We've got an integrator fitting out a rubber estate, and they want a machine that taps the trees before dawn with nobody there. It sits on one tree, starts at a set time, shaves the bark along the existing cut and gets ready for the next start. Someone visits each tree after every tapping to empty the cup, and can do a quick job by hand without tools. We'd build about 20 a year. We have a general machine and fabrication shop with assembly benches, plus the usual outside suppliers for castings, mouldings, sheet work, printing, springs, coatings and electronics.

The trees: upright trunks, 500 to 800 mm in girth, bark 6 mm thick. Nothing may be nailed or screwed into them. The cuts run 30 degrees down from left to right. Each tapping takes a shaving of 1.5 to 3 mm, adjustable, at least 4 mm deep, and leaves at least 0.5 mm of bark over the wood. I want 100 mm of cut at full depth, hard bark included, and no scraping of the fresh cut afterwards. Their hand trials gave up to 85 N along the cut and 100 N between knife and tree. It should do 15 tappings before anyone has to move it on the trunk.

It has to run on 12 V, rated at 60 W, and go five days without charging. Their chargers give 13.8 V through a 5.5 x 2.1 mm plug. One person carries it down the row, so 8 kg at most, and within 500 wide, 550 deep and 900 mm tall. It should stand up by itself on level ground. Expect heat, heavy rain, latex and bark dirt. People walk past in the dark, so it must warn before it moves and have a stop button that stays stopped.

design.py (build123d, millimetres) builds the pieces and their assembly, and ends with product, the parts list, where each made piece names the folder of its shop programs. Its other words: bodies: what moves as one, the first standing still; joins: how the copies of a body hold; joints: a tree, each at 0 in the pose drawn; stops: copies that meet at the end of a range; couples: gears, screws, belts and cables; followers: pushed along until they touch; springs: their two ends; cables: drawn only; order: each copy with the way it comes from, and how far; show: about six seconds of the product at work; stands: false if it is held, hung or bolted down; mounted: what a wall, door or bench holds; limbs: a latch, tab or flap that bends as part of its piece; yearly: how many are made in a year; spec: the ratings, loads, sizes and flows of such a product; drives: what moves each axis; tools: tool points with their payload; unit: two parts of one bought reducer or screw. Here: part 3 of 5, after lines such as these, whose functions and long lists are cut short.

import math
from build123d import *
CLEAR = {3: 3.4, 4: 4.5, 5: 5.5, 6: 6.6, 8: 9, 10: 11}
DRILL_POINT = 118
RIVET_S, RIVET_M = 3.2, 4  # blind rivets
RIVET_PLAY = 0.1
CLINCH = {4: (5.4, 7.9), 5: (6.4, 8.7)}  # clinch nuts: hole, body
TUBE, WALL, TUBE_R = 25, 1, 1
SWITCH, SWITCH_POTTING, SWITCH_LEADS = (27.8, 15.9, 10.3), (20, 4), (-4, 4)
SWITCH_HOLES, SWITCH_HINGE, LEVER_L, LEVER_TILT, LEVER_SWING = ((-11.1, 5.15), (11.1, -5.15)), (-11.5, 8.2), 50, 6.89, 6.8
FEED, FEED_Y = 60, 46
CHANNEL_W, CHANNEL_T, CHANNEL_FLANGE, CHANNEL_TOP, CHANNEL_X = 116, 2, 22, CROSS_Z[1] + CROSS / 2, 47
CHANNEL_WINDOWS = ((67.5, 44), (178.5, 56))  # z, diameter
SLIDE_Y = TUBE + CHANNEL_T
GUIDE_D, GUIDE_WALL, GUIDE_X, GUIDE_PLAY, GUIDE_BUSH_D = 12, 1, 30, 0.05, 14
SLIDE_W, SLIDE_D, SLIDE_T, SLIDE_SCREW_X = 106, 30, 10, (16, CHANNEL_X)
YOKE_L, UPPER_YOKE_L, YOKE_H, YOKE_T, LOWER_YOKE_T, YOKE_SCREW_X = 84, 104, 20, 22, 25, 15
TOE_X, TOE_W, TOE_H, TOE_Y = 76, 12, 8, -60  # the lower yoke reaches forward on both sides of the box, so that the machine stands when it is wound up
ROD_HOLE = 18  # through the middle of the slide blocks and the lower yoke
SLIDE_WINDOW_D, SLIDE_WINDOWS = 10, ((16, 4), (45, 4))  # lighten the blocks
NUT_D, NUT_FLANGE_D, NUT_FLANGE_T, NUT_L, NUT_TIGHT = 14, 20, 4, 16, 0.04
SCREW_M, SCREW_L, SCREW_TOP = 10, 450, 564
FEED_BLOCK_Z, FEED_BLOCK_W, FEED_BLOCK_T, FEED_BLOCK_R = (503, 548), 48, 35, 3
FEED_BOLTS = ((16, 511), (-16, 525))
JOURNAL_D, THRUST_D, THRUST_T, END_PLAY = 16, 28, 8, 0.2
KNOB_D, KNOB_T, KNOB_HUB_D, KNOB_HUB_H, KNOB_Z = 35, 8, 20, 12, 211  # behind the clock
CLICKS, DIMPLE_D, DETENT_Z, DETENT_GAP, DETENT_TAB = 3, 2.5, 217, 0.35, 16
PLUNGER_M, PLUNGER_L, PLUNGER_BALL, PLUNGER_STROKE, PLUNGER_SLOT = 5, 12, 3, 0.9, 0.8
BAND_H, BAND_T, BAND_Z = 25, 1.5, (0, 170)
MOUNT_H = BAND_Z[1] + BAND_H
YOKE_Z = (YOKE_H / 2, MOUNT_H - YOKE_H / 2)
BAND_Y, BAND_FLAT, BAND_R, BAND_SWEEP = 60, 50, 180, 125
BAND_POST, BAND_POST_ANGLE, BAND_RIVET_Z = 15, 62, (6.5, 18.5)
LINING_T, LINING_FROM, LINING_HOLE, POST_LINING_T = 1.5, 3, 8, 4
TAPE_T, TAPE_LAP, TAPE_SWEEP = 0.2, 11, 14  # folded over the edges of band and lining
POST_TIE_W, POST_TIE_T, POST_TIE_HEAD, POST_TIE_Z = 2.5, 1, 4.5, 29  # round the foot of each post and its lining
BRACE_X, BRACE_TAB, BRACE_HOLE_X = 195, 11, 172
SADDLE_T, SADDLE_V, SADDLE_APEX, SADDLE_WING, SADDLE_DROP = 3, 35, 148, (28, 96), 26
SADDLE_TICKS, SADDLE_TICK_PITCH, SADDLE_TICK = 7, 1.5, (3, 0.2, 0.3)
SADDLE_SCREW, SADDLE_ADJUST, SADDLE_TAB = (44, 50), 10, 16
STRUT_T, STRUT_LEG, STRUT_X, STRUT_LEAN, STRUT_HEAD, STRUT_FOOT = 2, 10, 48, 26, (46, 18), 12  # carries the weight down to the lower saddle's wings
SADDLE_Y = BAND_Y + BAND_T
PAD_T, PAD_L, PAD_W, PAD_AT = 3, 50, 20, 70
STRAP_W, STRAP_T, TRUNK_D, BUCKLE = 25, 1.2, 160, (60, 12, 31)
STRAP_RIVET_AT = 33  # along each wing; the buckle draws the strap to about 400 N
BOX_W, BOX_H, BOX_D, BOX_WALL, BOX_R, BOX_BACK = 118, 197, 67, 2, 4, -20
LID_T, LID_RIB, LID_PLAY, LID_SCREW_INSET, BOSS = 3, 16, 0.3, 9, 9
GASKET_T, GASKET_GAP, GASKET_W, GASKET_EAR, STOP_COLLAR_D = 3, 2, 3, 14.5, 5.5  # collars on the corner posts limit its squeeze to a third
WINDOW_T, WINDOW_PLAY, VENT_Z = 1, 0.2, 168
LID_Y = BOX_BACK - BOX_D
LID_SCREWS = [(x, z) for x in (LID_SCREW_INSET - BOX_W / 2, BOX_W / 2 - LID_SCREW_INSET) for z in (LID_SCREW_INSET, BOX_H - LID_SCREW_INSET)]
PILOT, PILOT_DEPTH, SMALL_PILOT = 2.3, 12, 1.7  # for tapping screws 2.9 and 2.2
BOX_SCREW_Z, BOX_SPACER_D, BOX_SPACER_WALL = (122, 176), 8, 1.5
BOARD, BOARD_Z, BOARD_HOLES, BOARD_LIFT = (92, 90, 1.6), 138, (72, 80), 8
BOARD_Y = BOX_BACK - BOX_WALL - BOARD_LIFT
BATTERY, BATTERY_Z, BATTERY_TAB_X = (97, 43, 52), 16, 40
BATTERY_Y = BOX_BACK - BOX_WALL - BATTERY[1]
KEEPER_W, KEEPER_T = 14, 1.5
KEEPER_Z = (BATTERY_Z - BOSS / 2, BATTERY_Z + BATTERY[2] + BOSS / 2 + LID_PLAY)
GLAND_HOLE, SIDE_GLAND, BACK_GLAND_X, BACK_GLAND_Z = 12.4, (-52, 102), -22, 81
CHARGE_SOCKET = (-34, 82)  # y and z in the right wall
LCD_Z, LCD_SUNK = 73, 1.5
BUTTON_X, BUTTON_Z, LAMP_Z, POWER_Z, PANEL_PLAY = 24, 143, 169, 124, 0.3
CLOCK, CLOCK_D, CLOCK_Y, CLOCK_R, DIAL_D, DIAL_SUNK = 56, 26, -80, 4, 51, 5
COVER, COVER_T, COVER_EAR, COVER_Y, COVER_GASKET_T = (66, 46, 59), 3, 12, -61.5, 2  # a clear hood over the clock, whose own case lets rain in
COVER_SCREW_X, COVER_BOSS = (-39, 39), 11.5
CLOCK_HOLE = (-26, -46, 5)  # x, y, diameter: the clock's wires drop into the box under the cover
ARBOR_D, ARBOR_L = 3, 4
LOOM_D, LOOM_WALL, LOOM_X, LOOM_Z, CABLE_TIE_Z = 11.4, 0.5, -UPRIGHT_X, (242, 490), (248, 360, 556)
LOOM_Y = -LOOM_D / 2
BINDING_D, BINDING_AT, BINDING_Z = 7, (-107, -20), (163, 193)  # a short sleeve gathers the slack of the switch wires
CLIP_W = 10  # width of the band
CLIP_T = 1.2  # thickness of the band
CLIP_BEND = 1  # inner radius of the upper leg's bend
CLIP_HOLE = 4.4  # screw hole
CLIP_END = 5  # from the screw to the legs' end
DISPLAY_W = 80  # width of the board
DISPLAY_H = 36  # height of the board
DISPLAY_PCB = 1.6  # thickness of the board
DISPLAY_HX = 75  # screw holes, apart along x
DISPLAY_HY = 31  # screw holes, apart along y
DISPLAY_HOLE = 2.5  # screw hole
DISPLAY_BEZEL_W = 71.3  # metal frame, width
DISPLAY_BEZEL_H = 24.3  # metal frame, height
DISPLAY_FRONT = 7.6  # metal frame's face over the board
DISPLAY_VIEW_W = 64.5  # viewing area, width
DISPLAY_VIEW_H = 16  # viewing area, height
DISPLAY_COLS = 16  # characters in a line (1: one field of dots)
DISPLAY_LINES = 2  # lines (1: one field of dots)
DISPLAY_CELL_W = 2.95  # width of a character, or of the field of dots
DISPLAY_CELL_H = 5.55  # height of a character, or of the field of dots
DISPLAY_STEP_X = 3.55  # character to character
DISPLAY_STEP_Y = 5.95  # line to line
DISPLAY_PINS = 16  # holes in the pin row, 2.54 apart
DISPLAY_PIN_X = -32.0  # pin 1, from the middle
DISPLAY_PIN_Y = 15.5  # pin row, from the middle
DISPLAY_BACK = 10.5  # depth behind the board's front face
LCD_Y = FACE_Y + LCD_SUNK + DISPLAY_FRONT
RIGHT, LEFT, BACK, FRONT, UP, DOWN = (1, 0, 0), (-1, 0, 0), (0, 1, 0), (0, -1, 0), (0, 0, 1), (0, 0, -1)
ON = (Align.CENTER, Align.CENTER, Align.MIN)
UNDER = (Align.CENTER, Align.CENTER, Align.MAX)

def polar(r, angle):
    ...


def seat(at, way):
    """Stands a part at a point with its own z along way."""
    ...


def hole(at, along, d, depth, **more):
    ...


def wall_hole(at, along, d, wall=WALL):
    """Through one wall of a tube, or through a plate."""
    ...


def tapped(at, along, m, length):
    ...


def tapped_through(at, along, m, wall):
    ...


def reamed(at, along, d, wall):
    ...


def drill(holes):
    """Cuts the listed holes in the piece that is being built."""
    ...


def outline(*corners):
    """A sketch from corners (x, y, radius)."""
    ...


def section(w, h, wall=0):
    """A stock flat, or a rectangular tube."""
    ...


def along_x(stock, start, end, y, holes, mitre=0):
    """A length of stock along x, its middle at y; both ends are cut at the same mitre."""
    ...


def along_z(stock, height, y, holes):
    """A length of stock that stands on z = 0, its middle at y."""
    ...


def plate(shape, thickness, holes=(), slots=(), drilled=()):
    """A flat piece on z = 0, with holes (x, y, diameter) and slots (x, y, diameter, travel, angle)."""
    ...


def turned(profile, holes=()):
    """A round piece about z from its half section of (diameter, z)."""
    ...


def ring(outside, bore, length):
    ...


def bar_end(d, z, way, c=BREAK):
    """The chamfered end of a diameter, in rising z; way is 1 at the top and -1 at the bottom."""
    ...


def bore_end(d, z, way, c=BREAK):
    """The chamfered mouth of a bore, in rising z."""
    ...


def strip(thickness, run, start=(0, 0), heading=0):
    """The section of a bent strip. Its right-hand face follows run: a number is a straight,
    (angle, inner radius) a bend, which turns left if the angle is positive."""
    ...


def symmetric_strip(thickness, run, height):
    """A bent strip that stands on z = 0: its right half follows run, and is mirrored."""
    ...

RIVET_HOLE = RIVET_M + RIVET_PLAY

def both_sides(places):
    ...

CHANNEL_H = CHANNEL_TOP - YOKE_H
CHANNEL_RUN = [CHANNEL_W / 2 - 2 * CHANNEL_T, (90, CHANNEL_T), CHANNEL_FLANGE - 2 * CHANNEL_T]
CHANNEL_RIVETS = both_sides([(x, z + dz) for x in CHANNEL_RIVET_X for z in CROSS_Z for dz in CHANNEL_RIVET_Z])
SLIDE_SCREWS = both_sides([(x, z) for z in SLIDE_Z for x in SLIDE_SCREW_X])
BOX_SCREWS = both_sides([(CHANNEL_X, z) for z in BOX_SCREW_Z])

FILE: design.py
CHANNEL_HOLES = [(x, z - YOKE_H, d) for places, d in ((CHANNEL_RIVETS, RIVET_HOLE), (SLIDE_SCREWS, CLEAR[5]), (BOX_SCREWS, CLINCH[4][0])) for x, z in places]
CHANNEL_HOLES += [(0, z - YOKE_H, d) for z, d in (*CHANNEL_WINDOWS, (DETENT_Z, CLINCH[PLUNGER_M][0]))]


def detent_tab():
    w, top = DETENT_TAB / 2, DETENT_Z - YOKE_H + DETENT_TAB / 2
    return outline((-w, CHANNEL_H, 0), (w, CHANNEL_H, 0), (w, top, 4), (-w, top, 4))


def make_slide_channel():
    with BuildPart() as channel:
        add(symmetric_strip(CHANNEL_T, CHANNEL_RUN, CHANNEL_H))
        extrude(Plane.XZ * detent_tab(), CHANNEL_T, dir=BACK)
        with BuildSketch(Plane.XZ):
            for x, z, d in CHANNEL_HOLES:
                with Locations((x, z)):
                    Circle(d / 2)
        extrude(amount=-CHANNEL_T, mode=Mode.SUBTRACT)
    return channel.part


# The slide block has its origin between its bores, at half its height.
SLIDE_FRONT = SLIDE_Y - FEED_Y
SLIDE_BLOCK_HOLES = [
    *[reamed((side * GUIDE_X, 0, SLIDE_T / 2), DOWN, GUIDE_BUSH_D, SLIDE_T) for side in (-1, 1)],
    *[tapped((side * x, SLIDE_FRONT, 0), BACK, 5, 12) for side in (-1, 1) for x in SLIDE_SCREW_X],
    wall_hole((0, 0, SLIDE_T / 2), DOWN, ROD_HOLE, SLIDE_T),
    *[wall_hole((x, y, SLIDE_T / 2), DOWN, SLIDE_WINDOW_D, SLIDE_T) for x, y in both_sides(SLIDE_WINDOWS)],
]


def make_slide_block():
    """The guides line both blocks up; the channel is screwed to them through clearance holes afterwards."""
    return along_x(section(SLIDE_D, SLIDE_T), -SLIDE_W / 2, SLIDE_W / 2, SLIDE_FRONT + SLIDE_D / 2, SLIDE_BLOCK_HOLES)


def make_guide():
    return ring(GUIDE_D - GUIDE_PLAY, GUIDE_D - 2 * GUIDE_WALL, MOUNT_H)


# The yokes have their origin on the feed screw's axis, at half their height.
LOWER_YOKE_BACK, UPPER_YOKE_BACK = BAND_Y - FEED_Y, BAND_Y - BAND_T - FEED_Y
LOWER_YOKE_FRONT = LOWER_YOKE_BACK - LOWER_YOKE_T


def yoke_holes(back, k):
    """Both set screws push the same way, so that the guides keep the spacing of the bores."""
    return [
        *[reamed((side * GUIDE_X, 0, YOKE_H / 2), DOWN, GUIDE_D, YOKE_H) for side in (-1, 1)],
        *[tapped_through((side * GUIDE_X, back, 0), FRONT, 5, back - GUIDE_D / 4) for side in (-1, 1)],
        *[tapped((side * YOKE_SCREW_X, back, BAND_Z[k] + BAND_H / 2 - YOKE_Z[k]), FRONT, 6, 14) for side in (-1, 1)],
    ]


LOWER_YOKE_HOLES = yoke_holes(LOWER_YOKE_BACK, 0) + [wall_hole((0, 0, YOKE_H / 2), DOWN, ROD_HOLE, YOKE_H)]
UPPER_YOKE_HOLES = yoke_holes(UPPER_YOKE_BACK, 1) + [reamed((0, 0, YOKE_H / 2), DOWN, NUT_D, YOKE_H)]
UPPER_YOKE_HOLES += [tapped_through((side * SADDLE_SCREW[0], SADDLE_SCREW[1] - FEED_Y, YOKE_H / 2), DOWN, 6, YOKE_H) for side in (-1, 1)]


def lower_yoke_outline():
    """Each toe slants out from the front of the yoke, and then runs forward beside the box."""
    x, inner, tip = YOKE_L / 2, TOE_X - TOE_W, TOE_Y - FEED_Y
    knee = LOWER_YOKE_FRONT - (TOE_X - x)
    right = [(x, LOWER_YOKE_BACK, 8), (x, LOWER_YOKE_FRONT, 5), (TOE_X, knee, 8), (TOE_X, tip, 2)]
    right += [(inner, tip, 2), (inner, knee - TOE_W / 2, 8), (x - 1.5 * TOE_W, LOWER_YOKE_FRONT, 5)]
    return outline(*right, *[(-x, y, r) for x, y, r in right[::-1]])


def make_lower_yoke():
    with BuildPart() as yoke:
        extrude(lower_yoke_outline(), YOKE_H / 2, both=True)
        with Locations((0, LOWER_YOKE_FRONT, TOE_H - YOKE_H / 2)):
            Box(2 * TOE_X, FEED_Y - TOE_Y, YOKE_H, align=(Align.CENTER, Align.MAX, Align.MIN), mode=Mode.SUBTRACT)
        drill(LOWER_YOKE_HOLES)
    return yoke.part


def make_upper_yoke():
    return along_x(section(YOKE_T, YOKE_H), -UPPER_YOKE_L / 2, UPPER_YOKE_L / 2, UPPER_YOKE_BACK - YOKE_T / 2, UPPER_YOKE_HOLES)


NUT_OUTSIDE = [*bar_end(NUT_D + NUT_TIGHT, -NUT_L, -1), (NUT_D + NUT_TIGHT, 0), (NUT_FLANGE_D, 0), *bar_end(NUT_FLANGE_D, NUT_FLANGE_T, 1)]


def make_feed_nut():
    return turned(NUT_OUTSIDE + [*bore_end(SCREW_M, -NUT_L, -1), *bore_end(SCREW_M, NUT_FLANGE_T, 1)][::-1])


# The feed block lies with y = z of the frame, measured from its foot; its front face is on top.
FEED_BLOCK_H = FEED_BLOCK_Z[1] - FEED_BLOCK_Z[0]
FEED_BLOCK_HOLES = [wall_hole((x, z - FEED_BLOCK_Z[0], FEED_BLOCK_T), DOWN, CLEAR[5], FEED_BLOCK_T) for x, z in FEED_BOLTS]
FEED_BLOCK_BORE = [reamed((0, FEED_BLOCK_H, TUBE + FEED_BLOCK_T - FEED_Y), FRONT, JOURNAL_D, FEED_BLOCK_H)]


def feed_block_outline():
    w, h, r = FEED_BLOCK_W / 2, FEED_BLOCK_H, FEED_BLOCK_R
    return outline((-w / 2, 0, r), (w, 0, r), (w, h / 3, r), (w / 2, h, r), (-w, h, r), (-w, h / 3, r))


def make_feed_block():
    return plate(feed_block_outline(), FEED_BLOCK_T, drilled=FEED_BLOCK_HOLES + FEED_BLOCK_BORE)


JOURNAL_L, JOURNAL_FIT, JOURNAL_THREAD, JOURNAL_BORE = FEED_BLOCK_H + END_PLAY, JOURNAL_D - 0.08, 16, 10.5
JOURNAL_OUTSIDE = [*bar_end(THRUST_D, -THRUST_T, -1, 2), *bar_end(THRUST_D, 0, 1), (JOURNAL_FIT, 0), *bar_end(JOURNAL_FIT, JOURNAL_L, 1)]


def make_feed_journal():
    """Screwed on the rod and locked by the top nut; its flange carries the frame."""
    step, cone = JOURNAL_THREAD - THRUST_T, (JOURNAL_BORE - SCREW_M) / 2 / math.tan(math.radians(DRILL_POINT / 2))
    return turned(JOURNAL_OUTSIDE + [(JOURNAL_BORE, JOURNAL_L), (JOURNAL_BORE, step + cone), (SCREW_M, step), *bore_end(SCREW_M, -THRUST_T, -1)[::-1]])


KNOB_H = KNOB_HUB_H + KNOB_T
KNOB_OUTSIDE = [*bar_end(KNOB_HUB_D, 0, -1), (KNOB_HUB_D, KNOB_HUB_H), *bar_end(KNOB_D, KNOB_HUB_H, -1, 1), *bar_end(KNOB_D, KNOB_H, 1, 1)]
KNOB_HOLES = [tapped_through((0, KNOB_HUB_D / 2, KNOB_HUB_H / 2), FRONT, 4, (KNOB_HUB_D - SCREW_M) / 2)]
KNOB_HOLES += [hole((*polar(KNOB_HUB_D / 2, angle), DETENT_Z - KNOB_Z), (*polar(-1, angle), 0), 1.5, 2, countersink=DIMPLE_D) for angle in (360 * k / CLICKS - 90 for k in range(CLICKS))]


def make_feed_knob():
    """Knurled; four to seven clicks give a shaving of 1.7 to 3 mm."""
    return turned(KNOB_OUTSIDE + [*bore_end(SCREW_M, 0, -1), *bore_end(SCREW_M, KNOB_H, 1)][::-1], KNOB_HOLES)


# The ball plunger has its origin on its nose.
def make_detent():
    with BuildPart() as body:
        Cylinder(PLUNGER_M / 2, PLUNGER_L, align=UNDER)
        chamfer(body.edges().filter_by(GeomType.CIRCLE), 0.4)
        Cylinder(PLUNGER_BALL / 2 + 0.03, 0.6 * PLUNGER_L, align=UNDER, mode=Mode.SUBTRACT)  # room for ball and spring
        with Locations((0, 0, -PLUNGER_L)):
            Box(PLUNGER_M, PLUNGER_SLOT, PLUNGER_SLOT, align=ON, mode=Mode.SUBTRACT)
    return body.part


def make_detent_ball():
    with BuildPart() as ball:
        with Locations((0, 0, PLUNGER_STROKE - PLUNGER_BALL / 2)):
            Sphere(PLUNGER_BALL / 2)
    return ball.part

# ---------------------------------------------------------------- mount

BAND_BEND = (BAND_SWEEP, BAND_R - BAND_T)
BAND_CENTRE = Pos(BAND_FLAT / 2, BAND_R, 0)
POST_SEAT = BAND_CENTRE * Rot(0, 0, BAND_POST_ANGLE) * Pos(0, -BAND_R, 0)  # on the band's outer face; its y points into the hoop
SMALL_HOLE = RIVET_S + RIVET_PLAY


def on_posts(y, heights, way):
    """Points and directions on the middle plane of both band posts, y from the band's outer face."""
    places = [POST_SEAT * seat((0, y, z), way) for z in heights]
    return [((side * p.position.X, p.position.Y, p.position.Z), (side * p.z_axis.direction.X, p.z_axis.direction.Y, 0)) for side in (-1, 1) for p in places]


def yoke_screw_holes(y, z, wall):
    return [wall_hole((side * YOKE_SCREW_X, y, z), BACK, CLEAR[6], wall) for side in (-1, 1)]


BAND_HOLES = yoke_screw_holes(0, BAND_H / 2, BAND_T) + [wall_hole(at, way, SMALL_HOLE, BAND_T) for at, way in on_posts(0, BAND_RIVET_Z, BACK)]


def make_band():
    with BuildPart() as band:
        add(symmetric_strip(BAND_T, [BAND_FLAT / 2, BAND_BEND], BAND_H))
        drill(BAND_HOLES)
    return band.part


LINING_R = BAND_R - BAND_T - LINING_T
LINING_SWEEP = BAND_SWEEP - LINING_FROM


def make_band_lining():
    """Its origin is the centre of the arc, at half its height; it starts toward -y."""
    with BuildPart() as lining:
        extrude(strip(LINING_T, [(LINING_SWEEP, LINING_R)], (0, -LINING_R - LINING_T)), BAND_H / 2, both=True)
        way = (*polar(1, BAND_POST_ANGLE - LINING_FROM - 90), 0)
        drill([wall_hole((*polar(LINING_R, BAND_POST_ANGLE - LINING_FROM - 90), z - BAND_H / 2), way, LINING_HOLE, LINING_T) for z in BAND_RIVET_Z])
    return lining.part


def make_band_tape():
    """Its origin is the centre of the arc, at half the band's height; it lies over the top edge, toward -y."""
    with BuildPart() as tape:
        with BuildSketch(Plane.XZ.rotated((0, 0, -90 - TAPE_SWEEP / 2))):
            with Locations(((BAND_R + LINING_R) / 2, BAND_H / 2 - TAPE_LAP)):
                Rectangle(BAND_T + LINING_T + 2 * TAPE_T, TAPE_LAP + TAPE_T, align=(Align.CENTER, Align.MIN))
                Rectangle(BAND_T + LINING_T, TAPE_LAP, align=(Align.CENTER, Align.MIN), mode=Mode.SUBTRACT)
        revolve(axis=Axis.Z, revolution_arc=TAPE_SWEEP)
    return tape.part


BAND_POST_HOLES = [wall_hole((0, 0, band + z), FRONT, SMALL_HOLE) for band in BAND_Z for z in BAND_RIVET_Z] + [wall_hole((0, -BAND_POST, MOUNT_H - BAND_H / 2), BACK, SMALL_HOLE)]


def make_band_post():
    return along_z(section(BAND_POST, BAND_POST, WALL), MOUNT_H, -BAND_POST / 2, BAND_POST_HOLES)


def make_post_lining():
    return plate(section(BAND_POST - 2 * TUBE_R, BAND_Z[1] - BAND_H - 1), POST_LINING_T)


def make_post_tie():
    with BuildPart() as tie:
        with BuildSketch():
            with Locations((0, (POST_LINING_T - BAND_POST) / 2)):
                RectangleRounded(BAND_POST + 2 * POST_TIE_T, BAND_POST + POST_LINING_T + 2 * POST_TIE_T, POST_TIE_T)
                Rectangle(BAND_POST, BAND_POST + POST_LINING_T, mode=Mode.SUBTRACT)
        extrude(amount=POST_TIE_W / 2, both=True)
        with Locations((0, -BAND_POST - POST_TIE_HEAD / 2)):
            Box(POST_TIE_HEAD, POST_TIE_HEAD, POST_TIE_HEAD)
    return tie.part


def brace_run():
    """The brace runs out past the uprights, turns back, and ends flat on the outside of the post."""
    face = (POST_SEAT * Pos(0, -BAND_POST - BAND_T, 0)).position + Vector(0, BAND_T)
    back = (face.X - BRACE_X) / math.cos(math.radians(BAND_POST_ANGLE))
    knee = face.Y - back * math.sin(math.radians(BAND_POST_ANGLE))
    ease = BAND_T * math.tan(math.radians(90 - BAND_POST_ANGLE) / 2)
    return [BRACE_X - 2 * BAND_T, (90, BAND_T), knee - 2 * BAND_T - ease, (BAND_POST_ANGLE - 90, BAND_T), back - ease + BRACE_TAB]


BRACE_HOLES = yoke_screw_holes(0, BAND_H / 2, BAND_T) + [wall_hole((side * BRACE_HOLE_X, 0, BAND_H / 2), BACK, SMALL_HOLE, BAND_T) for side in (-1, 1)]
BRACE_RIVET_HOLES = [wall_hole((x, y + BAND_T, z), way, SMALL_HOLE, BAND_T) for (x, y, z), way in on_posts(-BAND_POST - BAND_T, [BAND_H / 2], BACK)]


def make_brace():
    with BuildPart() as brace:
        add(symmetric_strip(BAND_T, brace_run(), BAND_H))
        drill(BRACE_HOLES + BRACE_RIVET_HOLES)
    return brace.part


# A saddle is a level plate with the two wings of its vee bent down. The lower one is fitted upside down.
SADDLE_BEND = 2 * SADDLE_T
WING = Pos(0, SADDLE_APEX - SADDLE_Y, 0) * Rot(0, 0, SADDLE_V) * Pos(0, -PAD_T, 0)  # the right wing's face, x along it
WING_ROOT = [tuple((WING * Pos(x, -SADDLE_BEND, 0)).position)[:2] for x in SADDLE_WING]
SADDLE_SLOT = (SADDLE_SCREW[0], SADDLE_SCREW[1] - SADDLE_Y)
TAB_X, TAB_Y = (SADDLE_SLOT[0] - SADDLE_TAB / 2, SADDLE_SLOT[0] + SADDLE_TAB / 2), SADDLE_SLOT[1] - SADDLE_ADJUST / 2 - CLEAR[6]
SADDLE_WEB_Y = WING_ROOT[0][1] - SADDLE_TAB
SADDLE_SCALE = both_sides([(TAB_X[1] - SADDLE_TICK[0] / 2, SADDLE_TICK_PITCH * (k - SADDLE_TICKS // 2) - 2 * BAND_T) for k in range(SADDLE_TICKS)])  # read at the yoke's back edge
# The right half of each plate, from the middle of its front edge to the wing
LOWER_SADDLE_EDGE = [(0, SADDLE_BEND), (BAND_FLAT / 2, SADDLE_BEND)]
UPPER_SADDLE_EDGE = [(0, SADDLE_WEB_Y), (SADDLE_TAB / 2, SADDLE_WEB_Y), (TAB_X[0], 0), (TAB_X[0], TAB_Y), (TAB_X[1], TAB_Y), (TAB_X[1], SADDLE_WEB_Y)]
STRAP_TOP = -0.5
STRAP_RIVET = WING * seat((STRAP_RIVET_AT, -SADDLE_T - STRAP_T, STRAP_TOP - STRAP_W / 2), FRONT)
STRAP_RIVETS = [seat(*[(side * v.X, v.Y, v.Z) for v in (STRAP_RIVET.position, STRAP_RIVET.z_axis.direction)]) for side in (-1, 1)]
WING_HOLES = [wall_hole((p * Pos(0, 0, -STRAP_T - SADDLE_T)).position, p.z_axis.direction, SMALL_HOLE, SADDLE_T + STRAP_T) for p in STRAP_RIVETS]
FLANGE_HOLES = yoke_screw_holes(0, SADDLE_T - BAND_H / 2, SADDLE_T)


# The strut has its origin on the upper band, at the middle of its top edge; it runs down, leans back, and ends in two level feet.
STRUT_TOP = MOUNT_H - BAND_H / 2 + STRUT_HEAD[1] / 2
STRUT_DOWN, STRUT_BACK = polar(1, STRUT_LEAN)
STRUT_L = (STRUT_TOP - STRUT_HEAD[1] - 2 * STRUT_T - SADDLE_T) / STRUT_DOWN
STRUT_RUN = [STRUT_HEAD[1], (STRUT_LEAN, STRUT_T), STRUT_L, (90 - STRUT_LEAN, STRUT_T), STRUT_FOOT]
STRUT_FEET = both_sides([(STRUT_X, 2 * STRUT_T + STRUT_L * STRUT_BACK + STRUT_FOOT / 2)])
FOOT_HOLES = [{**wall_hole((x, y, SADDLE_T), DOWN, CLEAR[3], SADDLE_T), "countersink": 6.8} for x, y in STRUT_FEET]


def saddle(edge):
    with BuildPart() as vee:
        with BuildSketch():
            Polygon(*edge, *WING_ROOT[::-1], (0, WING_ROOT[0][1]), align=None)
        extrude(amount=SADDLE_T)
        wing = strip(SADDLE_T, [(-90, SADDLE_T), SADDLE_DROP - SADDLE_T], (-SADDLE_BEND, 0))
        extrude(WING * (Plane.YZ.offset(SADDLE_WING[0]) * wing), SADDLE_WING[1] - SADDLE_WING[0], dir=WING.x_axis.direction)
        mirror(about=Plane.YZ)
        drill(WING_HOLES)
    return vee.part


def saddle_window():
    near, far = BAND_FLAT / 2 - SADDLE_BEND, SADDLE_SCREW[0]
    return outline((-near, BAND_H, 8), (near, BAND_H, 8), (far, SADDLE_WEB_Y, 8), (-far, SADDLE_WEB_Y, 8))


def saddle_slots():
    with BuildSketch() as slots:
        with Locations(*both_sides([SADDLE_SLOT])):
            SlotCenterToCenter(SADDLE_ADJUST, CLEAR[6], rotation=90)
    return slots.sketch


def make_lower_saddle():
    with BuildPart() as lower:
        add(saddle(LOWER_SADDLE_EDGE))
        flange = strip(SADDLE_T, [BAND_H - SADDLE_BEND, (-90, SADDLE_T)], (SADDLE_T, SADDLE_T - BAND_H), 90)
        extrude(Plane.YZ * flange, BAND_FLAT / 2, both=True)
        extrude(saddle_window(), SADDLE_T, dir=UP, mode=Mode.SUBTRACT)
        drill(FLANGE_HOLES + FOOT_HOLES)
    return lower.part


def make_upper_saddle():
    with BuildPart() as upper:
        add(saddle(UPPER_SADDLE_EDGE))
        extrude(saddle_slots(), SADDLE_T, dir=UP, mode=Mode.SUBTRACT)
        with Locations(*[(x, y, SADDLE_T) for x, y in SADDLE_SCALE]):
            Box(*SADDLE_TICK, align=UNDER, mode=Mode.SUBTRACT)
    return upper.part


def strut_leg():
    """The right leg between its two bends, laid flat; y runs down it."""
    top, foot = STRUT_HEAD[0] / 2, STRUT_X + STRUT_LEG / 2
    return outline((top - STRUT_LEG, 0, 0), (top, 0, 0), (foot, STRUT_L, 0), (foot - STRUT_LEG, STRUT_L, 0))


def make_saddle_strut():
    half, knee = STRUT_HEAD[0] / 2, Vector(2 * STRUT_T * (1 - STRUT_DOWN), -STRUT_HEAD[1] - 2 * STRUT_T * STRUT_BACK)
    ankle = knee + Vector(STRUT_BACK, -STRUT_DOWN) * STRUT_L
    with BuildPart() as strut:
        extrude(Plane.YZ * strip(STRUT_T, STRUT_RUN[:1], heading=-90), half, dir=RIGHT)
        extrude(Plane.YZ.offset(half) * strip(STRUT_T, STRUT_RUN[:2], heading=-90), STRUT_LEG, dir=LEFT)
        slope = Plane((0, knee.X, knee.Y), x_dir=RIGHT, z_dir=(0, STRUT_DOWN, STRUT_BACK))
        extrude(slope * strut_leg(), STRUT_T, dir=slope.z_dir)
        extrude(Plane.YZ.offset(STRUT_X) * strip(STRUT_T, STRUT_RUN[3:], ankle, STRUT_LEAN - 90), STRUT_LEG / 2, both=True)
        mirror(about=Plane.YZ)
        drill(yoke_screw_holes(0, -STRUT_HEAD[1] / 2, STRUT_T))
        drill([wall_hole((x, y, SADDLE_T - STRUT_TOP), UP, CLEAR[3], STRUT_T) for x, y in STRUT_FEET])
    return strut.part


def make_saddle_pad():
    w, h = PAD_L / 2, PAD_W / 2
    return plate(outline((-w, -h, 2), (w, -h, 2), (w, h, 2), (-w, h, 2)), PAD_T)


TRUNK_Y = SADDLE_APEX - SADDLE_Y + TRUNK_D / 2 / math.cos(math.radians(SADDLE_V))


def make_strap():
    """Riveted behind both wings of the saddle, it passes round the trunk."""
    corners = [tuple((WING * Pos(x, y, 0)).position)[:2] for x, y in ((SADDLE_WING[0], -SADDLE_T), (SADDLE_WING[1], -SADDLE_T))]
    x, y = corners[-1][0], corners[-1][1] - TRUNK_Y
    touch = Vector(polar(TRUNK_D / 2, math.degrees(math.atan2(y, x) + math.acos(TRUNK_D / 2 / math.hypot(x, y))))) + Vector(0, TRUNK_Y)
    right = [*corners, (touch.X, touch.Y)]
    with BuildPart() as strap:
        with BuildSketch(mode=Mode.PRIVATE) as inside:
            with BuildLine():
                Polyline(*[(-x, y) for x, y in right[::-1]], *right)
                ThreePointArc(right[-1], (0, TRUNK_Y + TRUNK_D / 2), (-touch.X, touch.Y))
            make_face()
        with BuildSketch(Plane.XY.offset(STRAP_TOP)):
            offset(inside.sketch, STRAP_T)
            add(inside.sketch, mode=Mode.SUBTRACT)
        extrude(amount=-STRAP_W)
        drill(WING_HOLES)
    return strap.part


def make_strap_buckle():
    length, depth, height = BUCKLE
    with BuildPart() as buckle:
        with Locations((0, TRUNK_Y + TRUNK_D / 2 + depth / 2, STRAP_TOP - STRAP_W / 2)):
            Box(length, depth, height)
            fillet(buckle.edges().filter_by(Axis.Z), 3)
            with Locations((0, -depth / 2, 0)):
                Box(length, 2 * STRAP_T, STRAP_W, mode=Mode.SUBTRACT)  # the way for the webbing
            with Locations((0, depth / 2, 0)):
                Box(length, depth, STRAP_W, mode=Mode.SUBTRACT)
                with Locations((4, -depth / 4, 0)):
                    Box(length - 16, depth / 2, STRAP_W - 3)  # the lever
    return buckle.part


# ---------------------------------------------------------------- control box

# Box and lid lie with x = x and y = z of the frame; their z points to the front.
BOARD_SCREWS = [(x * BOARD_HOLES[0] / 2, BOARD_Z + z * BOARD_HOLES[1] / 2) for x in (-1, 1) for z in (-1, 1)]
LCD_SCREWS = [(x * DISPLAY_HX / 2, LCD_Z + z * DISPLAY_HY / 2) for x in (-1, 1) for z in (-1, 1)]


RIM_D = BOX_D - GASKET_GAP


def gasket_outline():
    """The rim of the box, with an ear round each corner post."""
    x, ear_x, low, high = BOX_W / 2 - GASKET_W, BOX_W / 2 - GASKET_EAR, GASKET_W, BOX_H - GASKET_W
    right = [(ear_x, low, 1), (ear_x, GASKET_EAR, 5), (x, GASKET_EAR, 1), (x, BOX_H - GASKET_EAR, 1), (ear_x, BOX_H - GASKET_EAR, 5), (ear_x, high, 1)]
    inside = outline(*right, *[(-x, y, r) for x, y, r in right[::-1]])
    with BuildSketch() as rim:
        with Locations((0, BOX_H / 2)):
            RectangleRounded(BOX_W, BOX_H, BOX_R)
        add(inside, mode=Mode.SUBTRACT)
    return rim.sketch.face()


def make_lid_gasket():
    return plate(gasket_outline(), GASKET_T, [(x, z, STOP_COLLAR_D + LID_PLAY) for x, z in LID_SCREWS])


def make_control_box():
    rim = gasket_outline()
    with BuildPart() as box:
        with BuildSketch():
            with Locations((0, BOX_H / 2)):
                RectangleRounded(BOX_W, BOX_H, BOX_R)
        extrude(amount=RIM_D)
        offset(amount=-BOX_WALL, openings=box.faces().sort_by(Axis.Z)[-1])
        extrude(Pos(0, 0, RIM_D) * rim, 2 * BOX_WALL, dir=DOWN)
        with Locations(*LID_SCREWS):
            Cylinder(STOP_COLLAR_D / 2, BOX_D, align=ON)
        for places, height in ((LID_SCREWS, RIM_D), (BOARD_SCREWS, BOX_BACK - BOARD_Y), ([(0, z) for z in KEEPER_Z], BOX_BACK - BATTERY_Y - 0.2)):
            with Locations(*places):
                Cylinder(BOSS / 2 - (places is BOARD_SCREWS), height, align=ON)
            with Locations(*[(x, y, height) for x, y in places]):
                Cylinder(PILOT / 2, min(PILOT_DEPTH, height - 1.5), align=UNDER, mode=Mode.SUBTRACT)
        with Locations(*[(x, y, RIM_D) for x, y in LID_SCREWS]):
            Cylinder(CLEAR[3] / 2 - 0.1, GASKET_GAP, align=ON, mode=Mode.SUBTRACT)
        with Locations(*[(x + math.copysign(5, x), y, 0) for x, y in LID_SCREWS]):  # webs from the corner posts to the wall
            Box(5, BOX_WALL, RIM_D, align=ON)
        with Locations(*[(side * BATTERY_TAB_X * 0.8, BATTERY_Z / 2, 0) for side in (-1, 1)]):  # ribs under the battery
            Box(BOX_WALL, BATTERY_Z, BATTERY[1], align=ON)
        rib = (BOX_W - BATTERY[0]) / 2 - LID_PLAY
        with Locations(*[(side * (BOX_W - rib) / 2, BATTERY_Z + BATTERY[2] / 2, 0) for side in (-1, 1)]):  # and beside it
            Box(rib, BOX_WALL, BATTERY[1], align=ON)
        for r, height, mode in ((BOSS / 2, COVER_BOSS, Mode.ADD), (PILOT / 2, COVER_BOSS - 1.5, Mode.SUBTRACT)):  # under the top, for the clock's cover
            with Locations(*[seat((x, BOX_H, BOX_BACK - COVER_Y), FRONT) for x in COVER_SCREW_X]):
                Cylinder(r, height, align=ON, mode=mode)
        drill([wall_hole((CLOCK_HOLE[0], BOX_H, BOX_BACK - CLOCK_HOLE[1]), FRONT, CLOCK_HOLE[2], BOX_WALL)])
        drill([wall_hole((x, z, 0), UP, CLEAR[4], BOX_WALL) for x, z in BOX_SCREWS])
        drill([wall_hole((x, z, 0), UP, GLAND_HOLE, BOX_WALL) for x, z in ((BACK_GLAND_X, BACK_GLAND_Z), (0, VENT_Z))])
        drill([wall_hole((-BOX_W / 2, SIDE_GLAND[1], BOX_BACK - SIDE_GLAND[0]), RIGHT, GLAND_HOLE, BOX_WALL)])
        with BuildSketch(Plane((BOX_W / 2, CHARGE_SOCKET[1], BOX_BACK - CHARGE_SOCKET[0]), x_dir=UP, z_dir=LEFT)):  # two flats keep the socket from turning
            Circle((JACK_NECK + PANEL_PLAY) / 2)
            Rectangle(2 * JACK_NECK, JACK_FLATS + PANEL_PLAY, mode=Mode.INTERSECT)
        extrude(amount=BOX_WALL, mode=Mode.SUBTRACT)
    return box.part


LID_SINK, LID_SINK_D = 1, 6.2


def window_outline(play=0):
    """The field round the display, bowed at its lower edge."""
    w, low, high = DISPLAY_BEZEL_W / 2 + 2.5 + play, LCD_Z - DISPLAY_BEZEL_H / 2 - 2 - play, LCD_Z + DISPLAY_BEZEL_H / 2 + 2.5 + play
    with BuildSketch() as field:
        with BuildLine():
            Polyline((-w, low), (-w, high), (w, high), (w, low))
            SagittaArc((w, low), (-w, low), 6)
        make_face()
    return field.sketch.face()


def make_display_window():
    return plate(window_outline(), WINDOW_T)


def make_box_lid():
    field, inset, ears = window_outline(WINDOW_PLAY), GASKET_W + LID_PLAY + BOX_WALL / 2, 2 * (GASKET_EAR + 1.5)
    with BuildPart() as lid:
        with BuildSketch():
            with Locations((0, BOX_H / 2)):
                RectangleRounded(BOX_W, BOX_H, BOX_R)
        extrude(amount=LID_T)
        fillet(lid.faces().sort_by(Axis.Z)[-1].edges(), 1.5)
        with Locations(*[(side * (BOX_W / 2 - inset), BOX_H / 2) for side in (-1, 1)]):  # ribs locate it, and keep it flat on the gasket
            Box(BOX_WALL, BOX_H - ears, LID_RIB, align=UNDER)
        with Locations((0, inset), (0, BOX_H - inset)):
            Box(BOX_W - ears, BOX_WALL, LID_RIB / 2, align=UNDER)
        with Locations(*LCD_SCREWS):
            Cylinder(2.5, LCD_Y - LID_Y, align=UNDER)
        with Locations(*[(x, z, LID_Y - LCD_Y) for x, z in LCD_SCREWS]):
            Cylinder(SMALL_PILOT / 2, LCD_Y - LID_Y, align=ON, mode=Mode.SUBTRACT)
        with Locations((0, LCD_Z, 0)):
            Box(DISPLAY_BEZEL_W + 2 * LID_PLAY, DISPLAY_BEZEL_H + 2 * LID_PLAY, LID_T, align=ON, mode=Mode.SUBTRACT)
        extrude(Pos(0, 0, LID_T) * field, WINDOW_T, dir=DOWN, mode=Mode.SUBTRACT)
        with Locations(*[(x, z, LID_T) for x, z in LID_SCREWS]):
            CounterBoreHole(CLEAR[3] / 2, LID_SINK_D / 2, LID_SINK)
        for x, z, m in ((-BUTTON_X, BUTTON_Z, PUSH_BARREL), (BUTTON_X, BUTTON_Z, PUSH_BARREL), (0, LAMP_Z, LAMP_D), (0, POWER_Z, PUSH_BARREL)):
            with Locations((x, z)):
                Hole((m + PANEL_PLAY) / 2)
    return lid.part


# The clock's cover and its gasket have their origin in the middle of their foot.
COVER_HOLES = [(x, 0, CLEAR[3]) for x in COVER_SCREW_X]


def cover_foot():
    """A frame under the walls, with an ear at each end."""
    w, d, _ = COVER
    with BuildSketch() as foot:
        RectangleRounded(w + 2 * COVER_EAR, d, 4)
        Rectangle(w - 2 * COVER_T, d - 2 * COVER_T, mode=Mode.SUBTRACT)
    return foot.sketch.face()


def make_cover_gasket():
    return plate(cover_foot(), COVER_GASKET_T, COVER_HOLES)


def make_clock_cover():
    """Cemented from flat sheet."""
    w, d, h = COVER
    with BuildPart() as cover:
        add(plate(cover_foot(), COVER_T, COVER_HOLES))
        Box(w, d, h, align=ON)
        Box(w - 2 * COVER_T, d - 2 * COVER_T, h - COVER_T, align=ON, mode=Mode.SUBTRACT)
    return cover.part


def make_box_spacer():
    return ring(BOX_SPACER_D, BOX_SPACER_D - 2 * BOX_SPACER_WALL, TUBE - BOX_BACK)


def make_battery_keeper():
    w, low, high = KEEPER_W / 2, KEEPER_Z[0] - 5, KEEPER_Z[1] + 5
    return plate(outline((-w, low, 3), (w, low, 3), (w, high, 3), (-w, high, 3)), KEEPER_T, [(0, z, CLEAR[3]) for z in KEEPER_Z])


BOARD_HOLE, BOARD_R = 3.2, 2
# The board's plugs, from its middle: the first pin, and the way in which the others follow
PLUGS = {
    "battery": (17, -38, 0), "motor": (-22, -38, 0), "home": (-41, -14, 90), "end": (-41, -3, 90), "clock": (-41, 8, 90),
    "stop": (-26, 40, 0), "power": (-14, 40, 0), "lamp": (-2, 40, 0), "start": (22, 40, 0), "display": (41, 4, 90), "charge": (41, -28, 90),
}


def make_controller_board():
    w, h = BOARD[0] / 2, BOARD[1] / 2
    return plate(outline((-w, -h, BOARD_R), (w, -h, BOARD_R), (w, h, BOARD_R), (-w, h, BOARD_R)), BOARD[2], [(x, z - BOARD_Z, BOARD_HOLE) for x, z in BOARD_SCREWS])


# ---------------------------------------------------------------- bought units


def make_battery():
    with BuildPart() as battery:
        Box(*BATTERY, align=ON)
        fillet(battery.edges().filter_by(Axis.Z), 2)
        with Locations(*[(side * BATTERY_TAB_X, -BATTERY[1] / 2 + 8, BATTERY[2]) for side in (-1, 1)]):
            Box(4.8, 0.8, 6, align=ON)  # Faston tabs
    return battery.part


def make_display_board():
    with BuildPart() as board:
        with Locations((0, 0, -DISPLAY_PCB / 2)):
            Box(DISPLAY_W, DISPLAY_H, DISPLAY_PCB)
        with GridLocations(DISPLAY_HX, DISPLAY_HY, 2, 2):
            Hole(DISPLAY_HOLE / 2)
        with Locations(*[(DISPLAY_PIN_X + 2.54 * i, DISPLAY_PIN_Y, 0) for i in range(DISPLAY_PINS)]):
            Hole(0.5)
    return board.part


def make_display_bezel():
    with BuildPart() as bezel:
        with Locations((0, 0, DISPLAY_FRONT / 2)):
            Box(DISPLAY_BEZEL_W, DISPLAY_BEZEL_H, DISPLAY_FRONT)
        with Locations((0, 0, DISPLAY_FRONT / 2 - 0.25)):
            Box(DISPLAY_BEZEL_W - 1, DISPLAY_BEZEL_H - 1, DISPLAY_FRONT - 0.5, mode=Mode.SUBTRACT)
        with Locations((0, 0, DISPLAY_FRONT)):
            Box(DISPLAY_VIEW_W, DISPLAY_VIEW_H, 2, mode=Mode.SUBTRACT)
    return bezel.part


def make_display_screen():
    with BuildPart() as screen:
        with Locations((0, 0, DISPLAY_FRONT / 2 - 0.25)):
            Box(DISPLAY_BEZEL_W - 1, DISPLAY_BEZEL_H - 1, DISPLAY_FRONT - 0.5)  # the glass and the light guide behind it
        with Locations((0, 0, DISPLAY_FRONT - 0.5)):
            with GridLocations(DISPLAY_STEP_X, DISPLAY_STEP_Y, DISPLAY_COLS, DISPLAY_LINES):
                Box(DISPLAY_CELL_W, DISPLAY_CELL_H, 0.5)
    return screen.part


def make_display_backpack():
    x, y, back = DISPLAY_PIN_X + 19.05, DISPLAY_PIN_Y - 7.7, -DISPLAY_PCB - 2.5
    with BuildPart() as backpack:
        with Locations((x, DISPLAY_PIN_Y, -DISPLAY_PCB - 1.25)):
            Box(40.6, 2.5, 2.5)  # the pin header's strip
        with Locations(*[(DISPLAY_PIN_X + 2.54 * i, DISPLAY_PIN_Y, -3.4) for i in range(DISPLAY_PINS)]):
            Box(0.6, 0.6, 8.2)
        with Locations((x, y, back - 0.8)):
            Box(41.5, 19, 1.6)
        with Locations((x + 7, y - 1, back - 1.6 - (DISPLAY_BACK - DISPLAY_PCB - 4.1) / 2)):
            Box(6.5, 6.5, DISPLAY_BACK - DISPLAY_PCB - 4.1)  # contrast trimmer
        with Locations((x + 7, y - 1, -DISPLAY_BACK)):
            Cylinder(1.8, 0.8, mode=Mode.SUBTRACT)
        with Locations((x - 6, y - 1, back - 2.8)):
            Box(7.5, 10.3, 2.4)
        with Locations((x - 18.5, y, back - 2.85), (x + 19, y - 3, back - 2.85)):
            Box(2.5, 10.16, 2.5)
        with Locations(*[(x - 24, y + 2.54 * (i - 1.5), back - 2.85) for i in range(4)]):
            Box(9, 0.6, 0.6)  # ground, supply, data, clock
    return backpack.part


def hexagon(across, start, height):
    with BuildPart() as nut:
        with BuildSketch(Plane.XY.offset(start)):
            RegularPolygon(across / 2, 6, major_radius=False)
        extrude(amount=height)
    return nut.part


# Push buttons
PUSH_BARREL = 12  # barrel thread, major diameter
PUSH_HEAD = 14  # head diameter
PUSH_HEAD_H = 1.5  # head height
PUSH_BUTTON = 10  # button diameter
PUSH_RAISE, POWER_RAISE = 5, 1.5  # how far the button stands above the head
PUSH_TRAVEL = 1.5  # button travel
PUSH_THREAD_L = 12  # threaded length behind the panel's front
PUSH_DEPTH = 18  # depth behind the panel's front, without the tabs
PUSH_TABS = [[-2.5, 0], [2.5, 0]]  # tabs' places, x and y
PUSH_TAB_L = 5  # tab length
PUSH_NUT = 14  # nut across flats
PUSH_PANEL = LID_T  # panel thickness for which the nut is drawn


def make_push_body():
    with BuildPart() as body:
        with Locations((0, 0, PUSH_HEAD_H / 2)):
            Cylinder(PUSH_HEAD / 2, PUSH_HEAD_H)
        chamfer(body.edges().sort_by(Axis.Z)[-1], 0.8)
        with Locations((0, 0, -PUSH_THREAD_L / 2)):
            Cylinder(PUSH_BARREL / 2, PUSH_THREAD_L)
        with Locations((0, 0, -PUSH_DEPTH / 2)):
            Cylinder(PUSH_BARREL / 2 - 1, PUSH_DEPTH)  # plastic switch block
        with Locations(*[(x, y, -PUSH_DEPTH - PUSH_TAB_L / 2) for x, y in PUSH_TABS]):
            Box(0.5, 2.2, PUSH_TAB_L)
        with Locations(*[Location((x, y, -PUSH_DEPTH - PUSH_TAB_L + 2), (0, 90, 0)) for x, y in PUSH_TABS]):
            Cylinder(0.6, 1, mode=Mode.SUBTRACT)
        with Locations((0, 0, PUSH_HEAD_H - 2.6 - PUSH_TRAVEL)):
            Cylinder(PUSH_BUTTON / 2 + 0.1, 9, align=(Align.CENTER, Align.CENTER, Align.MIN), mode=Mode.SUBTRACT)
    return body.part


def make_push_button(rise=PUSH_RAISE):
    with BuildPart() as button:
        with Locations((0, 0, PUSH_HEAD_H - 2.5)):
            Cylinder(PUSH_BUTTON / 2, 2.5 + rise, align=(Align.CENTER, Align.CENTER, Align.MIN))
        fillet(button.edges().sort_by(Axis.Z)[-1], 2.5)
    return button.part


def make_push_nut():
    with BuildPart() as nut:
        with BuildSketch(Plane.XY.offset(-PUSH_PANEL)):
            RegularPolygon(PUSH_NUT / 2, 6, major_radius=False)
            Circle(PUSH_BARREL / 2 + 0.04, mode=Mode.SUBTRACT)
        extrude(amount=-3)
    return nut.part


# Indicator lamp
LAMP_D = 8  # barrel's thread
LAMP_HEAD = 10  # bezel diameter
LAMP_HEADH = 1.5  # bezel height
LAMP_LENS = 5  # lens diameter
LAMP_DOME = 1  # lens stands above the bezel by
LAMP_BARREL = 18  # barrel length behind the bezel
LAMP_AF = 10  # nut across flats
LAMP_NUT = 2  # nut thickness
LAMP_PANEL = LID_T  # panel thickness that the nut is drawn for
LAMP_WIRE = 1.3  # lead diameter, over the insulation


def make_lamp_bezel():
    with BuildPart() as bezel:
        Cylinder(LAMP_HEAD / 2, LAMP_HEADH, align=(Align.CENTER, Align.CENTER, Align.MIN))
        chamfer(bezel.edges().group_by(Axis.Z)[-1], 0.35 * LAMP_HEADH)
        Cylinder(LAMP_D / 2, LAMP_BARREL, align=(Align.CENTER, Align.CENTER, Align.MAX))
        chamfer(bezel.edges().group_by(Axis.Z)[0], 0.4)
        with Locations((0, 0, LAMP_HEADH)):
            Cylinder(LAMP_LENS / 2, LAMP_HEADH + 2, align=(Align.CENTER, Align.CENTER, Align.MAX), mode=Mode.SUBTRACT)
    return bezel.part


def make_lamp_lens():
    with BuildPart() as lens:
        with Locations((0, 0, -2)):
            Cylinder(LAMP_LENS / 2 - 0.03, LAMP_HEADH + LAMP_DOME + 2, align=(Align.CENTER, Align.CENTER, Align.MIN))
        fillet(lens.edges().group_by(Axis.Z)[-1], 0.95 * LAMP_DOME)
    return lens.part


def make_lamp_nut():
    with BuildPart() as nut:
        with BuildSketch(Plane.XY.offset(-LAMP_PANEL - LAMP_NUT)):
            RegularPolygon(LAMP_AF / 2, 6, major_radius=False)
            Circle(LAMP_D / 2 + 0.03, mode=Mode.SUBTRACT)
        extrude(amount=LAMP_NUT)
    return nut.part


def make_lamp_leads():
    with BuildPart() as leads:
        with Locations((-LAMP_D / 5, 0, -LAMP_BARREL), (LAMP_D / 5, 0, -LAMP_BARREL)):
            Cylinder(LAMP_WIRE / 2, 15, align=(Align.CENTER, Align.CENTER, Align.MAX))
    return leads.part


# Cable glands
GLAND_D = 12  # entry thread, major diameter
GLAND_TL = 8  # length of the entry thread, from the hexagon
GLAND_RING = 1  # sealing ring under the hexagon, squeezed
GLAND_S = 15  # spanner size of body and dome nut
GLAND_H = 21  # height above the panel, tightened
GLAND_HEX = 5.0  # top of the body's hexagon above the panel
GLAND_NECK = 12.4  # neck inside the dome nut
GLAND_SEAL = 9.8  # outside of the seal
GLAND_CMAX = 7  # thickest cable
GLAND_NS = 18  # spanner size of the locknut
GLAND_NT = 5  # thickness of the locknut
GLAND_PANEL = BOX_WALL  # panel between sealing ring and locknut, as drawn


def gland_helper(s, z, h):
    with BuildPart() as hexagon:
        with Locations((0, 0, z)):
            Cylinder(0.578 * s, h, align=(Align.CENTER, Align.CENTER, Align.MIN))
        chamfer(hexagon.faces().sort_by(Axis.Z)[-1].edges(), 0.05 * s)
        with BuildSketch(Plane.XY.offset(z)):
            RegularPolygon(s / 2, 6, major_radius=False)
        extrude(amount=h, mode=Mode.INTERSECT)
    return hexagon.part


def make_gland_body():
    r, top, end = GLAND_D / 2, 0.66 * GLAND_H, GLAND_RING - GLAND_TL
    with BuildPart() as body:
        add(gland_helper(GLAND_S, GLAND_RING, GLAND_HEX - GLAND_RING))
        with BuildSketch(Plane.XZ):  # entry thread below, neck for the dome nut above
            Polygon((0, end), (r - 0.7, end), (r, end + 0.7), (r, GLAND_RING + 0.5), (GLAND_NECK / 2, GLAND_RING + 0.5), (GLAND_NECK / 2, top), (0, top), align=None)
        revolve(axis=Axis.Z)
        with BuildSketch(Plane.XZ):  # cable bore, and the pocket of the seal
            Polygon((0, -GLAND_TL - 1), (GLAND_CMAX / 2 + 0.4, -GLAND_TL - 1), (GLAND_CMAX / 2 + 0.4, GLAND_HEX), (GLAND_SEAL / 2, GLAND_HEX), (GLAND_SEAL / 2, top + 1), (0, top + 1), align=None)
        revolve(axis=Axis.Z, mode=Mode.SUBTRACT)
    return body.part


def make_gland_seal():
    with BuildPart() as seal:
        with BuildSketch(Plane.XZ):
            Polygon((GLAND_CMAX / 2, GLAND_HEX), (GLAND_SEAL / 2 - 0.05, GLAND_HEX), (GLAND_SEAL / 2 - 0.05, 0.7 * GLAND_H), (GLAND_CMAX / 2 + 0.6, 0.93 * GLAND_H), (GLAND_CMAX / 2, 0.93 * GLAND_H), align=None)
        revolve(axis=Axis.Z)
        with BuildSketch():  # the sealing ring under the hexagon
            Circle(GLAND_S / 2)
            Circle(GLAND_D / 2 + 0.1, mode=Mode.SUBTRACT)
        extrude(amount=GLAND_RING)
    return seal.part


def make_gland_dome_nut():
    low, mouth = GLAND_HEX + 1, GLAND_CMAX / 2 + 0.7
    with BuildPart() as nut:
        add(gland_helper(GLAND_S, low, 0.64 * GLAND_H - low))
        with BuildSketch(Plane.XZ):  # the rounded dome
            with BuildLine():
                Polyline((0, low), (0.48 * GLAND_S, low), (0.48 * GLAND_S, 0.7 * GLAND_H))
                RadiusArc((0.48 * GLAND_S, 0.7 * GLAND_H), (mouth + 0.5, GLAND_H), -0.42 * GLAND_S)
                Polyline((mouth + 0.5, GLAND_H), (0, GLAND_H), (0, low))
            make_face()
        revolve(axis=Axis.Z)
        with BuildSketch(Plane.XZ):  # thread, then the cone that squeezes the seal
            Polygon((0, low - 1), (GLAND_NECK / 2 + 0.05, low - 1), (GLAND_NECK / 2 + 0.05, 0.67 * GLAND_H), (GLAND_SEAL / 2, 0.7 * GLAND_H + 0.1), (mouth, 0.93 * GLAND_H), (mouth, GLAND_H + 1), (0, GLAND_H + 1), align=None)
        revolve(axis=Axis.Z, mode=Mode.SUBTRACT)
    return nut.part


def make_gland_locknut():
    with BuildPart() as nut:
        add(gland_helper(GLAND_NS, GLAND_PANEL, GLAND_NT), rotation=(180, 0, 0))
        Cylinder(GLAND_D / 2 + 0.05, 4 * GLAND_H, mode=Mode.SUBTRACT)
    return nut.part


# Charging socket for a 5.5 x 2.1 plug
JACK_NECK, JACK_FLATS, JACK_L, JACK_FLANGE, JACK_FLANGE_H = 12, 11, 14, 14, 2
JACK_MOUTH, JACK_DEEP, JACK_PIN, JACK_TAGS, JACK_TAG = 6.3, 10, 2, (0, -4), (2.2, 0.4, 4.5)
JACK_NUT, JACK_NUT_H, JACK_CAP_T, JACK_BUNG, JACK_TIGHT = 14, 4.3, 2, 4, 0.7


def make_charge_socket():
    with BuildPart() as socket:
        Cylinder(JACK_NECK / 2, JACK_L, align=UNDER)
        Box(JACK_NECK, JACK_FLATS, 2 * JACK_L, mode=Mode.INTERSECT)
        Cylinder(JACK_FLANGE / 2, JACK_FLANGE_H, align=ON)
        with BuildSketch(Plane.XY.offset(JACK_FLANGE_H)):
            Circle(JACK_MOUTH / 2)
            Circle(JACK_PIN / 2, mode=Mode.SUBTRACT)
        extrude(amount=-JACK_DEEP, mode=Mode.SUBTRACT)
        with Locations(*[(0, y, -JACK_L) for y in JACK_TAGS]):
            Box(*JACK_TAG, align=UNDER)
    return socket.part


def make_charge_cap():
    top, foot = JACK_FLANGE_H + JACK_CAP_T, JACK_FLANGE_H - JACK_BUNG
    return turned([(0, JACK_FLANGE_H), (JACK_PIN + 1, JACK_FLANGE_H), (JACK_PIN + 1, foot), (JACK_MOUTH + JACK_TIGHT, foot), (JACK_MOUTH + JACK_TIGHT, JACK_FLANGE_H), (JACK_FLANGE, JACK_FLANGE_H), *bar_end(JACK_FLANGE, top, 1), (0, top)])


def make_charge_nut():
    with BuildPart() as nut:
        add(hexagon(JACK_NUT, -BOX_WALL, -JACK_NUT_H))
        Hole(JACK_NECK / 2 + 0.02)
    return nut.part


VENT_HEAD, VENT_H = 17, 6


def make_vent_plug():
    with BuildPart() as plug:
        add(gland_helper(VENT_HEAD, 0, VENT_H))
        Cylinder(GLAND_D / 2, GLAND_TL - GLAND_RING, align=UNDER)
        with Locations((0, 0, VENT_H / 2)):
            Cylinder(GLAND_CMAX / 2, GLAND_TL + VENT_H, align=UNDER, mode=Mode.SUBTRACT)  # up to the membrane
    return plug.part


# The clock's parts share one origin in the middle of its face.
def make_clock_case():
    with BuildPart() as case:
        with BuildSketch():
            RectangleRounded(CLOCK, CLOCK, CLOCK_R)
        extrude(amount=-CLOCK_D)
        fillet(case.faces().sort_by(Axis.Z)[-1].edges(), 1)
        Cylinder(DIAL_D / 2, DIAL_SUNK + 1, align=UNDER, mode=Mode.SUBTRACT)
        Cylinder(ARBOR_D / 2, DIAL_SUNK + 1 + ARBOR_L, align=UNDER, mode=Mode.SUBTRACT)
        with Locations((-12, 8, -CLOCK_D), (12, 8, -CLOCK_D)):  # wheels that set time and alarm
            Cylinder(4.5, 4, align=UNDER)
        with Locations((0, -16, -CLOCK_D)):  # lid over its AA cell
            Box(CLOCK - 6, 16, 0.8, align=UNDER)
    return case.part


def make_clock_dial():
    with BuildPart() as dial:
        with Locations((0, 0, -DIAL_SUNK)):
            Cylinder(DIAL_D / 2, 1, align=UNDER)
        with BuildSketch(Plane.XY.offset(-DIAL_SUNK)):
            with PolarLocations(DIAL_D / 2 - 4, 12):
                Rectangle(4.5, 1.2)
        extrude(amount=-0.4, mode=Mode.SUBTRACT)
        Hole(ARBOR_D / 2)
    return dial.part


def make_clock_hands():
    with BuildPart() as hands:
        with Locations((0, 0, -DIAL_SUNK)):
            Cylinder(2.5, 3, align=ON)
            Cylinder(ARBOR_D / 2, 1 + ARBOR_L, align=UNDER)
            Cylinder(ARBOR_D / 4, 3.8, align=ON)
        for hours, length, width, lift in ((2.6, 16, 2.4, 1), (7, 21, 1.8, 1.8)):
            with Locations(Location((0, 0, lift - DIAL_SUNK), (0, 0, 90 - 30 * hours))):
                Box(length, width, 0.5, align=(Align.MIN, Align.CENTER, Align.MIN))
    return hands.part


def make_clock_alarm_hand():
    with BuildPart() as hand:
        with Locations((0, 0, 3 - DIAL_SUNK)):
            Cylinder(3, 0.8, align=ON)
        with Locations(Location((0, 0, 3 - DIAL_SUNK), (0, 0, -50))):
            Box(17, 0.8, 0.5, align=(Align.MIN, Align.CENTER, Align.MIN))
        Hole(ARBOR_D / 4)
    return hand.part


def make_clock_glass():
    with BuildPart() as glass:
        Cylinder(DIAL_D / 2, 0.8, align=UNDER)
    return glass.part

def make_switch_body():
    length, height, thickness = SWITCH
    with BuildPart() as body:
        Box(*SWITCH, align=ON)
        fillet(body.edges().filter_by(Axis.Z), 1)
        with Locations(*[(SWITCH_HINGE[0], height / 2 + 0.2, z) for z in (1.2, thickness - 1.2)]):
            Box(3, 2, 2.4)  # ears for the lever's pin
        with Locations((*SWITCH_HINGE, thickness / 2)):
            Cylinder(0.8, thickness - 2, mode=Mode.SUBTRACT)
        with Locations(*SWITCH_HOLES):
            Hole(1.55)
        with Locations(seat((6.3, height / 2, thickness / 2), BACK)):
            Cylinder(2, 12, mode=Mode.SUBTRACT)
        with Locations((0, -(height + SWITCH_POTTING[1]) / 2)):
            Box(*SWITCH_POTTING, thickness, align=ON)  # the potting from which its two leads come
    return body.part


def make_switch_lever():
    middle = SWITCH[2] / 2
    with BuildPart() as lever:
        with Locations(Location((*SWITCH_HINGE, middle), (0, 0, LEVER_TILT))):
            Cylinder(0.7, SWITCH[2] - 2.2)
            with Locations((LEVER_L / 2, 0.65, 0)):
                Box(LEVER_L, 0.5, 4.4)
        with Locations(seat((6.3, 10.85, middle), FRONT)):
            Cylinder(1.5, 4, align=ON)  # plunger
    return lever.part


def make_loom_sleeve():
    return ring(LOOM_D, LOOM_D - 2 * LOOM_WALL, LOOM_Z[1] - LOOM_Z[0])


def make_wire_binding():
    return ring(BINDING_D, BINDING_D - 2 * LOOM_WALL, BINDING_Z[1] - BINDING_Z[0])


def make_cable_tie():
    """Drawn tight round the left upright and the wires on its face."""
    half = TUBE / 2
    with BuildPart() as tie:
        with BuildSketch(mode=Mode.PRIVATE) as inside:
            lean = math.acos(LOOM_D / 2 / math.hypot(half, LOOM_Y)) - math.atan2(-LOOM_Y, half)
            x, y = LOOM_D / 2 * math.cos(lean), LOOM_Y - LOOM_D / 2 * math.sin(lean)
            with BuildLine():
                Polyline((x, y), (half, 0), (half, TUBE), (-half, TUBE), (-half, 0), (-x, y))
                ThreePointArc((-x, y), (0, -LOOM_D), (x, y))
            make_face()
        with BuildSketch():
            offset(inside.sketch, 1.2)
            add(inside.sketch, mode=Mode.SUBTRACT)
        extrude(amount=1.8, both=True)
        with Locations((-half - 2.8, 4, 0)):
            Box(4.6, 6.4, 6.2)
    return tie.part


def p_clip(d, reach):
    end = reach + CLIP_END
    r, b = d / 2 + CLIP_T / 2, CLIP_BEND + CLIP_T / 2  # to the middle of the band: the loop, the upper leg's bend
    zl, zu = r + CLIP_T / 2, 1.5 * CLIP_T + 0.2
    fall = math.asin((zl - zu - b) / (r + b))
    xb = (r + b) * math.cos(fall)
    deg = math.degrees(fall)
    with BuildPart() as band:
        with BuildLine(Plane.XZ) as path:
            Line((end, CLIP_T / 2), (0, CLIP_T / 2))
            CenterArc((0, zl), r, -90, -270 - deg)
            CenterArc((xb, zu + b), b, 180 - deg, 90 + deg)
            Line((xb, zu), (end, zu))
        with BuildSketch(Plane(origin=(end, 0, CLIP_T / 2), x_dir=(0, 1, 0), z_dir=(-1, 0, 0))):
            Rectangle(CLIP_W, CLIP_T)
        sweep(path=path.line)
        with Locations((reach, 0)):
            Cylinder(CLIP_HOLE / 2, 10, mode=Mode.SUBTRACT)
        fillet(band.edges().filter_by(Axis.Z).group_by(Axis.X)[-1], 0.4 * CLIP_W)  # the legs' rounded ends
    return band.part


# ---------------------------------------------------------------- standard parts

SOCKET_HEAD = {3: (5.5, 3, 2.5), 4: (7, 4, 3), 5: (8.5, 5, 4), 6: (10, 6, 5)}  # diameter, height, key
